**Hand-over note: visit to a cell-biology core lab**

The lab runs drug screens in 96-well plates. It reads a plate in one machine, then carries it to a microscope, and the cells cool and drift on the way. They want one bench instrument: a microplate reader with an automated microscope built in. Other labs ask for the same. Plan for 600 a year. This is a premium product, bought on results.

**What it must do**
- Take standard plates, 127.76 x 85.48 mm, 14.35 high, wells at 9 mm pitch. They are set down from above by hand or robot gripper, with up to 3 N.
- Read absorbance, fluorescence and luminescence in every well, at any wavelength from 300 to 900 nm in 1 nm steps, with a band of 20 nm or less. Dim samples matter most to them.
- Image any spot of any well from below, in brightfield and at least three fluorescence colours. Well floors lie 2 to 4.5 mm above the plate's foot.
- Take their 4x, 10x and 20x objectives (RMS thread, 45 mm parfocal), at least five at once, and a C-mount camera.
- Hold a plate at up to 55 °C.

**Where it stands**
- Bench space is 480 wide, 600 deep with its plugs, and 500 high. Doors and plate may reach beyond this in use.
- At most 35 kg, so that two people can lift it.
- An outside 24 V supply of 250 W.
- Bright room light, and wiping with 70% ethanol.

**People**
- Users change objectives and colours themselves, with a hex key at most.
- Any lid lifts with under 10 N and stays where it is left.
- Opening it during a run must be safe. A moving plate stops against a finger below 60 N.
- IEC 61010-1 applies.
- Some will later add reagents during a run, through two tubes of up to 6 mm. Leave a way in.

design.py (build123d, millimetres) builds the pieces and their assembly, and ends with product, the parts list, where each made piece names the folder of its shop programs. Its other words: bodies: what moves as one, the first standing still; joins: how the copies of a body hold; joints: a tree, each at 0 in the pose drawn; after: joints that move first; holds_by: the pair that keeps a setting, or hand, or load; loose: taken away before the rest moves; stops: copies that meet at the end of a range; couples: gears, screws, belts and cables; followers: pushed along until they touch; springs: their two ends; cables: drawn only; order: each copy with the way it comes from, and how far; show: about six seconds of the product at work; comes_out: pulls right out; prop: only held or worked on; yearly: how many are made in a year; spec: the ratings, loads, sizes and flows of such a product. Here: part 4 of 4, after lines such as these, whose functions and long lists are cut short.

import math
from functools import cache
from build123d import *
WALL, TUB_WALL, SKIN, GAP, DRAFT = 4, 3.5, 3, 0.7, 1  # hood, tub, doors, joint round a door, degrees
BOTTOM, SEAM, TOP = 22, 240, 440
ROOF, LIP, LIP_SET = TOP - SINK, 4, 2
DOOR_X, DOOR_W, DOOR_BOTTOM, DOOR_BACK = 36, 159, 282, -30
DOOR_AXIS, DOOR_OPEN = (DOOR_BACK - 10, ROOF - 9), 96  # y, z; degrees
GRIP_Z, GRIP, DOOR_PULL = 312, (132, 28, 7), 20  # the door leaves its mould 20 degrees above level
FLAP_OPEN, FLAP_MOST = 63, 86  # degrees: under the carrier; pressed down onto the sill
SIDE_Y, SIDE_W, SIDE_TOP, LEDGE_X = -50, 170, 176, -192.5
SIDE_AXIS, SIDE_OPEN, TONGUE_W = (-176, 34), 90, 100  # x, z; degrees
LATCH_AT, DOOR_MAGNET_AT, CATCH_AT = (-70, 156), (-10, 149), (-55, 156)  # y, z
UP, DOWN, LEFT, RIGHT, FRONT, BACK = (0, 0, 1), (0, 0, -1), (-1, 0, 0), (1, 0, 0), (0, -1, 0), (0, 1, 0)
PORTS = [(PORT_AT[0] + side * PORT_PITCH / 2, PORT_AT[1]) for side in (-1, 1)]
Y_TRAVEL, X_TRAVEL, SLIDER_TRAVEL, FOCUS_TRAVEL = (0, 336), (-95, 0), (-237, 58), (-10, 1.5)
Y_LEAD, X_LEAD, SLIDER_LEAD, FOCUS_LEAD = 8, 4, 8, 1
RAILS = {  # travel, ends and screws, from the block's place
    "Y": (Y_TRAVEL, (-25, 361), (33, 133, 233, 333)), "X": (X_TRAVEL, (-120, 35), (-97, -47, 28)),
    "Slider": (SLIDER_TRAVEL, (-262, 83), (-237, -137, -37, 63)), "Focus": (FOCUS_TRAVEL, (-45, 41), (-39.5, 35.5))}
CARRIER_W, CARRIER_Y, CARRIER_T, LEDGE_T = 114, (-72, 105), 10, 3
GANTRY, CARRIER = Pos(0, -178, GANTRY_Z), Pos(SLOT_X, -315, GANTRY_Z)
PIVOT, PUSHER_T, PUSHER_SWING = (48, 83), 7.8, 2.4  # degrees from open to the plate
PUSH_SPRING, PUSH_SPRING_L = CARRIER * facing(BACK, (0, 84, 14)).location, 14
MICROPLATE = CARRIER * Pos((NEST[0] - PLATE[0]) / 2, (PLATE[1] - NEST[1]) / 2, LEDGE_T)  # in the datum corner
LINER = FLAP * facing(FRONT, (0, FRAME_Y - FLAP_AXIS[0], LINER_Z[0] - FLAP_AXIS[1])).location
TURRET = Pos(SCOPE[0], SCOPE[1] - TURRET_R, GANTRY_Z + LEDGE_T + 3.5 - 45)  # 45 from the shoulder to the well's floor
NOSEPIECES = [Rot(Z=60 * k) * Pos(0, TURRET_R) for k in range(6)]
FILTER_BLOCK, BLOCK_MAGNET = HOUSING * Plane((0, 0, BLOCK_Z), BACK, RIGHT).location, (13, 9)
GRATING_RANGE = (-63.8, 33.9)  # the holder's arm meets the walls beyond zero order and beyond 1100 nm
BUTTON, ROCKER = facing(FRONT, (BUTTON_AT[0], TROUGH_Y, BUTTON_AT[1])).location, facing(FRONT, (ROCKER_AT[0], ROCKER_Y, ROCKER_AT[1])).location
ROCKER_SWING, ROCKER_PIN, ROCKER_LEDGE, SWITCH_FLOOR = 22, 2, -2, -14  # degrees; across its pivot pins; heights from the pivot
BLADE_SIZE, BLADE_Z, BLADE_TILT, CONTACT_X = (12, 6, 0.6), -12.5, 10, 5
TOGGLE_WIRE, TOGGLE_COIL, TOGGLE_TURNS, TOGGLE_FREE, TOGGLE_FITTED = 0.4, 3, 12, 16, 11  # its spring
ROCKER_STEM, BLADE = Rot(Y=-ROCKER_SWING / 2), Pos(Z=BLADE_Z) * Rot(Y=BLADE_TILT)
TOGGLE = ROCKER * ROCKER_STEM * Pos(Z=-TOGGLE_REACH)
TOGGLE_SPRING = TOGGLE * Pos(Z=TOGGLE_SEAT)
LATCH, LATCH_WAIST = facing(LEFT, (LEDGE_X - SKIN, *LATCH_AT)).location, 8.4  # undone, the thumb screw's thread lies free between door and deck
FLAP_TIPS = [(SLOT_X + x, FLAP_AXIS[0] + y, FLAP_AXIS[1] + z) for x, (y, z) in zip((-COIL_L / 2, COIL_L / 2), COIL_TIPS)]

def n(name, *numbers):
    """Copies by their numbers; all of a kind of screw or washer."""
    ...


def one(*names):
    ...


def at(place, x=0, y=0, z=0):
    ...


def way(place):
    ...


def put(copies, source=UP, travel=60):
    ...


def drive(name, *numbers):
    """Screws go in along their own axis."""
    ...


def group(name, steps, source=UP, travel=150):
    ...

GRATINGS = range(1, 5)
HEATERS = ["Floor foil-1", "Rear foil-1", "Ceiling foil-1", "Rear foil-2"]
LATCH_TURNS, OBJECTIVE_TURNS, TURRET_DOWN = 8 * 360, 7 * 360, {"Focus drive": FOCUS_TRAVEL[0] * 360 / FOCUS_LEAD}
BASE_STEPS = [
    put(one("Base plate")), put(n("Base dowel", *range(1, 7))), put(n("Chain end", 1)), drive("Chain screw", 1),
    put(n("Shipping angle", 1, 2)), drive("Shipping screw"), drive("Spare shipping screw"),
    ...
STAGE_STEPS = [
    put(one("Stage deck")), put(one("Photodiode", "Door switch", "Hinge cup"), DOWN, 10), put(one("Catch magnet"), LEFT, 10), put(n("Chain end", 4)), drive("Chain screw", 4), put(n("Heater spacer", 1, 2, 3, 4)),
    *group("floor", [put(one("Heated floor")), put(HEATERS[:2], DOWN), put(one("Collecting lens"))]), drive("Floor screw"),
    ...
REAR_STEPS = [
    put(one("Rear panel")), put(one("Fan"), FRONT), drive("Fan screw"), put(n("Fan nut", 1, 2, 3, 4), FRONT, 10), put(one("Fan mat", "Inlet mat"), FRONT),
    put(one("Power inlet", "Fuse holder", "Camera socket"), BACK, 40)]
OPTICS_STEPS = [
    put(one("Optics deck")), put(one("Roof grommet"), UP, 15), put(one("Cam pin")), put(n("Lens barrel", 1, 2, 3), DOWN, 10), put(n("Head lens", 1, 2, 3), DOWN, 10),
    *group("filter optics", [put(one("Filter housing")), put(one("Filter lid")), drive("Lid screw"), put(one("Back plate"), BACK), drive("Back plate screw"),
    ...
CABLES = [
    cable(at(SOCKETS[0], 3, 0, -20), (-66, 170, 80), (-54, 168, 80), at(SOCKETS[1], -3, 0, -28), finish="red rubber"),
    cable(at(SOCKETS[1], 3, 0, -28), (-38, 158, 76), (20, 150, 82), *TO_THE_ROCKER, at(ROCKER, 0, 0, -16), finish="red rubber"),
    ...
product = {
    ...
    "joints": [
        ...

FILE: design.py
        # The button's own spring returns it
        {"name": "eject", "type": "slide", "on": "frame", "moves": "button", "at": at(BUTTON), "axis": BACK, "range": [0, 1], "holds_by": one("Eject switch", "Eject button")},
        {"name": "power", "type": "hinge", "on": "frame", "moves": "rocker", "at": at(ROCKER), "axis": UP, "range": [0, ROCKER_SWING], "holds_by": one("Rocker plunger", "Contact blade")},
        {"name": "rocker plunger", "type": "slide", "on": "rocker", "moves": "rocker plunger", "at": at(TOGGLE), "axis": way(TOGGLE), "range": [0, 1]},
        {"name": "contact blade", "type": "hinge", "on": "frame", "moves": "contact blade", "at": at(ROCKER * BLADE), "axis": DOWN, "range": [0, 2 * BLADE_TILT]},
        *[{"name": f"plug {k}", "type": "slide", "on": "frame", "moves": f"plug {k}", "at": [*port, ROOF], "axis": UP, "range": [0, 15], "loose": True,
           "holds_by": [f"Plug ring-{k}", "Upper shell-1"]} for k, port in enumerate(PORTS, 1)]],
    "stops": [
        *[{"joint": joint, "at": end, "between": one(f"{axis} block", f"{axis} rail")}
          for joint, axis in (("carrier in", "Y"), ("carrier across", "X"), ("cubes", "Slider"), ("focus", "Focus")) for end in RAILS[axis][0]],
        {"joint": "pusher", "at": PUSHER_SWING, "between": one("Pusher", "Microplate")},
        *[{"joint": "power", "at": end, "between": one("Rocker", "Power switch")} for end in (0, ROCKER_SWING)],
        *[{"joint": "contact blade", "at": end, "between": one("Contact blade", "Power switch")} for end in (0, 2 * BLADE_TILT)],
        *[{"joint": "flap", "at": end - FLAP_OPEN, "between": one(piece, "Lower shell")} for end, piece in ((0, "Flap liner"), (FLAP_MOST, "Flap"))],
        *[{"joint": f"grating {k}", "at": end, "between": [f"Grating holder-{k}", f"Monochromator-{(k + 1) // 2}"]} for k in GRATINGS for end in GRATING_RANGE],
        *[{"joint": "top door", "at": end, "between": one("Top door", "Upper shell")} for end in (0, DOOR_OPEN)], {"joint": "side door", "at": SIDE_OPEN, "between": one("Side door", "Base plate")}],
    "couples": [{"follows": joint, "drive": f"{axis} drive", "ratio": lead / 360, "starts": max(lead // 2, 1), "between": [nut, f"{axis} lead screw-1"]}
                for joint, axis, lead, nut in (("carrier in", "Y", Y_LEAD, "Large nut-1"), ("carrier across", "X", X_LEAD, "X nut-1"),
                                               ("cubes", "Slider", SLIDER_LEAD, "Large nut-2"), ("focus", "Focus", FOCUS_LEAD, "Focus nut-1"))],
    "followers": [{"joint": "flap", "between": one("Flap liner", "Carrier"), "toward": -1}, {"joint": "detent", "between": one("Detent ball", "Turret"), "toward": -1},
                  {"joint": "pusher", "between": one("Pusher", "Cam pin"), "toward": 1},
                  {"joint": "rocker plunger", "between": one("Rocker plunger", "Contact blade"), "toward": -1},
                  {"joint": "contact blade", "between": one("Contact blade", "Rocker plunger"), "toward": 1}],
    "springs": [{"copy": "Flap spring-1", "from": ["frame", FLAP_TIPS[0]], "to": ["flap", FLAP_TIPS[1]]},
                {"copy": "Pusher spring-1", "from": ["pusher", at(PUSH_SPRING)], "to": ["carrier", at(PUSH_SPRING, z=PUSH_SPRING_L)]},
                {"copy": "Rocker spring-1", "from": ["rocker plunger", at(TOGGLE_SPRING)], "to": ["rocker", at(TOGGLE_SPRING, z=TOGGLE_FITTED)]}],
    "cables": CABLES,
    # The harness is plugged to the board before the stage goes on, and to each unit as it goes in
    "order": [
        put(one("Lower shell")), put(n("Panel insert", 1, 2, 3, 4), BACK, 10), *group("microscope", BASE_STEPS, UP, 260),
        put([*n("Pad foot", 1, 2, 3, 4), *n("Inner foot", 1, 2)], DOWN, 20), drive("Pad foot screw"), drive("Inner foot screw"),
        *group("side door", [put(one("Side door")), put(n("Door magnet", 1, 4), RIGHT, 10)], LEFT, 60), *[{"put": n("Door pivot", k), "path": [[0, y, 0], [0, 0, 230]]} for k, y in ((1, -12), (2, 12))],
        put(one("Door seal"), UP, 20), *group("stage", STAGE_STEPS), drive("Deck post screw"), put(one("Thumb screw"), LEFT, 30),
        put(one("Eject switch", "Eject button"), FRONT, 30), put(one("Power switch", "Rocker", "Rocker spring", "Rocker plunger", "Contact blade"), FRONT, 30),
        *group("flap", [put(one("Flap bracket")), put(["Flap spring-1", *n("Spring spacer", 1, 2)], DOWN), put(one("Flap"), FRONT), put(one("Flap pin"), RIGHT, 120),
                        *group("liner", [put(one("Flap liner")), put(n("Door magnet", 3), way(LINER), 10)], way(LINER * Rot(X=180)), 20)], FRONT, 60),
        *[{"put": n("Flap bracket screw", k), "path": [[0, 0, 14], [x, 0, 0], [0, 0, 70]]} for k, x in ((1, -12), (2, 12))],
        *group("carrier", [put(one("Carrier")), put(one("Pusher")), put(one("Pusher pivot"), UP, 20), put(one("Pusher spring"), BACK, 20)], FRONT, 120), put(n("Carrier dowel", 1, 2)), drive("Carrier screw"),
        *group("optics", OPTICS_STEPS), drive("Upper wall screw"), *group("rear panel", REAR_STEPS, BACK, 60), drive("Panel screw"),
        *group("hood", [put(one("Upper shell")), put(n("Door switch", 2), DOWN), {"put": one("Top door"), "from": [0, -0.7, 0.7], "travel": 60}, put(n("Door magnet", 2), DOWN),
                        *[put([f"Hinge leaf-{k}", f"Hinge shaft-{k}"], side, 20) for k, side in ((1, RIGHT), (2, LEFT))], drive("Hinge screw")], UP, 220), drive("Hood screw"),
        *[step for k in (1, 2) for step in group(f"plug {k}", [put(n("Port plug", k)), put(n("Plug ring", k), DOWN, 12)], UP, 15)], put(one("Microplate"), UP, 20)],
    "show": [{"light": True, "seconds": 0.3}, {"move": {"Y drive": 220 * 360 / Y_LEAD, **TURRET_DOWN}, "seconds": 2},
             {"move": {"X drive": -59 * 360 / X_LEAD, "turret": 60}, "seconds": 0.7}, {"move": {"Focus drive": 0}, "seconds": 0.5}, {"move": {"X drive": 0}, "seconds": 0.5},
             {"move": {"Y drive": 0}, "seconds": 2}, {"move": {"top door": 80}, "seconds": 1}],
    "spec": {
        "size": [419, None, TOP], "volts": 24, "watts": 250, "range_c": [18, 65], "hot": {copy: 70 for copy in HEATERS},
        "mates": [["Carrier-1", "SBS nest"], ["Microplate-1", "SBS plate"], ["Microplate-1", "wells 96"], ["Turret-1", "RMS nosepiece"], ["Lens tube-1", "C-mount male"]],
        "wetted": one("Microplate"), "meets": ["water"],
        "loads": [{"on": "Carrier-1", "newtons": 3, "way": DOWN, "at": at(CARRIER, z=LEDGE_T)}],
        "work": [{"drive": "Y drive", "by": "motor", "out": "carrier in", "travel": Y_TRAVEL[1], "newtons": 15, "rated": 350},
                 {"drive": "X drive", "by": "motor", "out": "carrier across", "travel": -X_TRAVEL[0], "newtons": 8, "rated": 60},
                 {"drive": "Focus drive", "by": "motor", "out": "focus", "travel": FOCUS_TRAVEL[1] - FOCUS_TRAVEL[0], "newtons": 15, "rated": 60}],
        "acts": [
            {"act": "switch on", "joint": "power", "from": 0, "to": ROCKER_SWING, "grip": "Rocker-1", "at": at(ROCKER, 7, 0, 5), "hold": "Lower shell-1",
             "by": ["Rocker spring-1", one("Rocker plunger", "Contact blade")], "curve": [[0, 4.3], [9.5, 2.9], [12.5, -0.7], [21.5, -2], [ROCKER_SWING, 4]], "source": "worked"},
            {"act": "key press", "joint": "eject", "from": 0, "to": 1, "grip": "Eject button-1", "at": at(BUTTON), "hold": "Lower shell-1",
             "by": ["bought return spring"], "curve": [[0, 1], [0.6, 3], [0.8, 2], [1, 4]], "source": "usual"},
            {"act": "lower plate into the open nest", "joint": "plate", "from": 20, "to": 0, "grip": "Microplate-1", "at": at(MICROPLATE, 0, 9, 12), "hold": "Carrier-1",
             "by": [], "curve": [[20, -0.6], [0, -0.6]], "source": "worked"},
            {"act": "lift plate out", "joint": "plate", "from": 0, "to": 20, "grip": "Microplate-1", "at": at(MICROPLATE, 0, 9, 12), "hold": "Carrier-1",
             "by": [], "curve": [[0, 0.7], [20, 0.6]], "source": "worked"},
            {"act": "lift top door", "joint": "top door", "from": 0, "to": DOOR_OPEN, "grip": "Top door-1", "at": [DOOR_X, -239.5, GRIP_Z + 12.2], "hold": "Upper shell-1",
             "by": ["bought torque hinges"], "curve": [[0, 5], [30, 5.1], [60, 4.8], [DOOR_OPEN, 4.2]], "source": "worked"},
            {"act": "draw filter block", "joint": "filter block", "from": 0, "to": 60, "grip": "Filter block-1", "at": at(FILTER_BLOCK, -32, 0, 13), "hold": "Filter housing-1",
             "by": ["Magnet-1", one("Filter block", "Filter housing")], "curve": [[0, 8], [2, 1.5], [6, 0.6], [60, 0.5]], "source": "worked"},
            {"act": "undo door screw", "joint": "door screw", "from": 0, "to": LATCH_TURNS, "grip": "Thumb screw-1", "at": at(LATCH, 6, 0, 4), "hold": "Lower shell-1",
             "by": [one("Thumb screw", "Side door")], "curve": [[0, 120], [40, 8], [LATCH_TURNS, 4]], "source": "usual"},
            {"act": "unscrew objective", "joint": "objective", "from": 0, "to": OBJECTIVE_TURNS, "grip": "Objective 4x-2", "at": at(TURRET * NOSEPIECES[1], -11.5, 0, 12), "hold": "Turret-1",
             "by": [["Objective 4x-2", "Turret-1"]], "curve": [[0, 150], [20, 10], [OBJECTIVE_TURNS, 5]], "source": "usual"},
            {"act": "pull port plug", "joint": "plug 1", "from": 0, "to": 15, "grip": "Port plug-1", "at": [*PORTS[0], ROOF + 2], "hold": "Upper shell-1",
             "by": [one("Plug ring", "Upper shell")], "curve": [[0, 6], [2, 5], [3, 0.1], [15, 0.1]], "source": "worked"},
            {"act": "shut side door", "joint": "side door", "from": SIDE_OPEN, "to": 0, "grip": "Side door-1", "at": [LEDGE_X - SKIN / 2, SIDE_Y + 20, LATCH_AT[1]], "hold": "Lower shell-1",
             "by": ["Catch magnet-1"], "curve": [[SIDE_OPEN, 0.6], [45, 0.5], [6, 0.2], [0, -1]], "source": "worked"}]}}
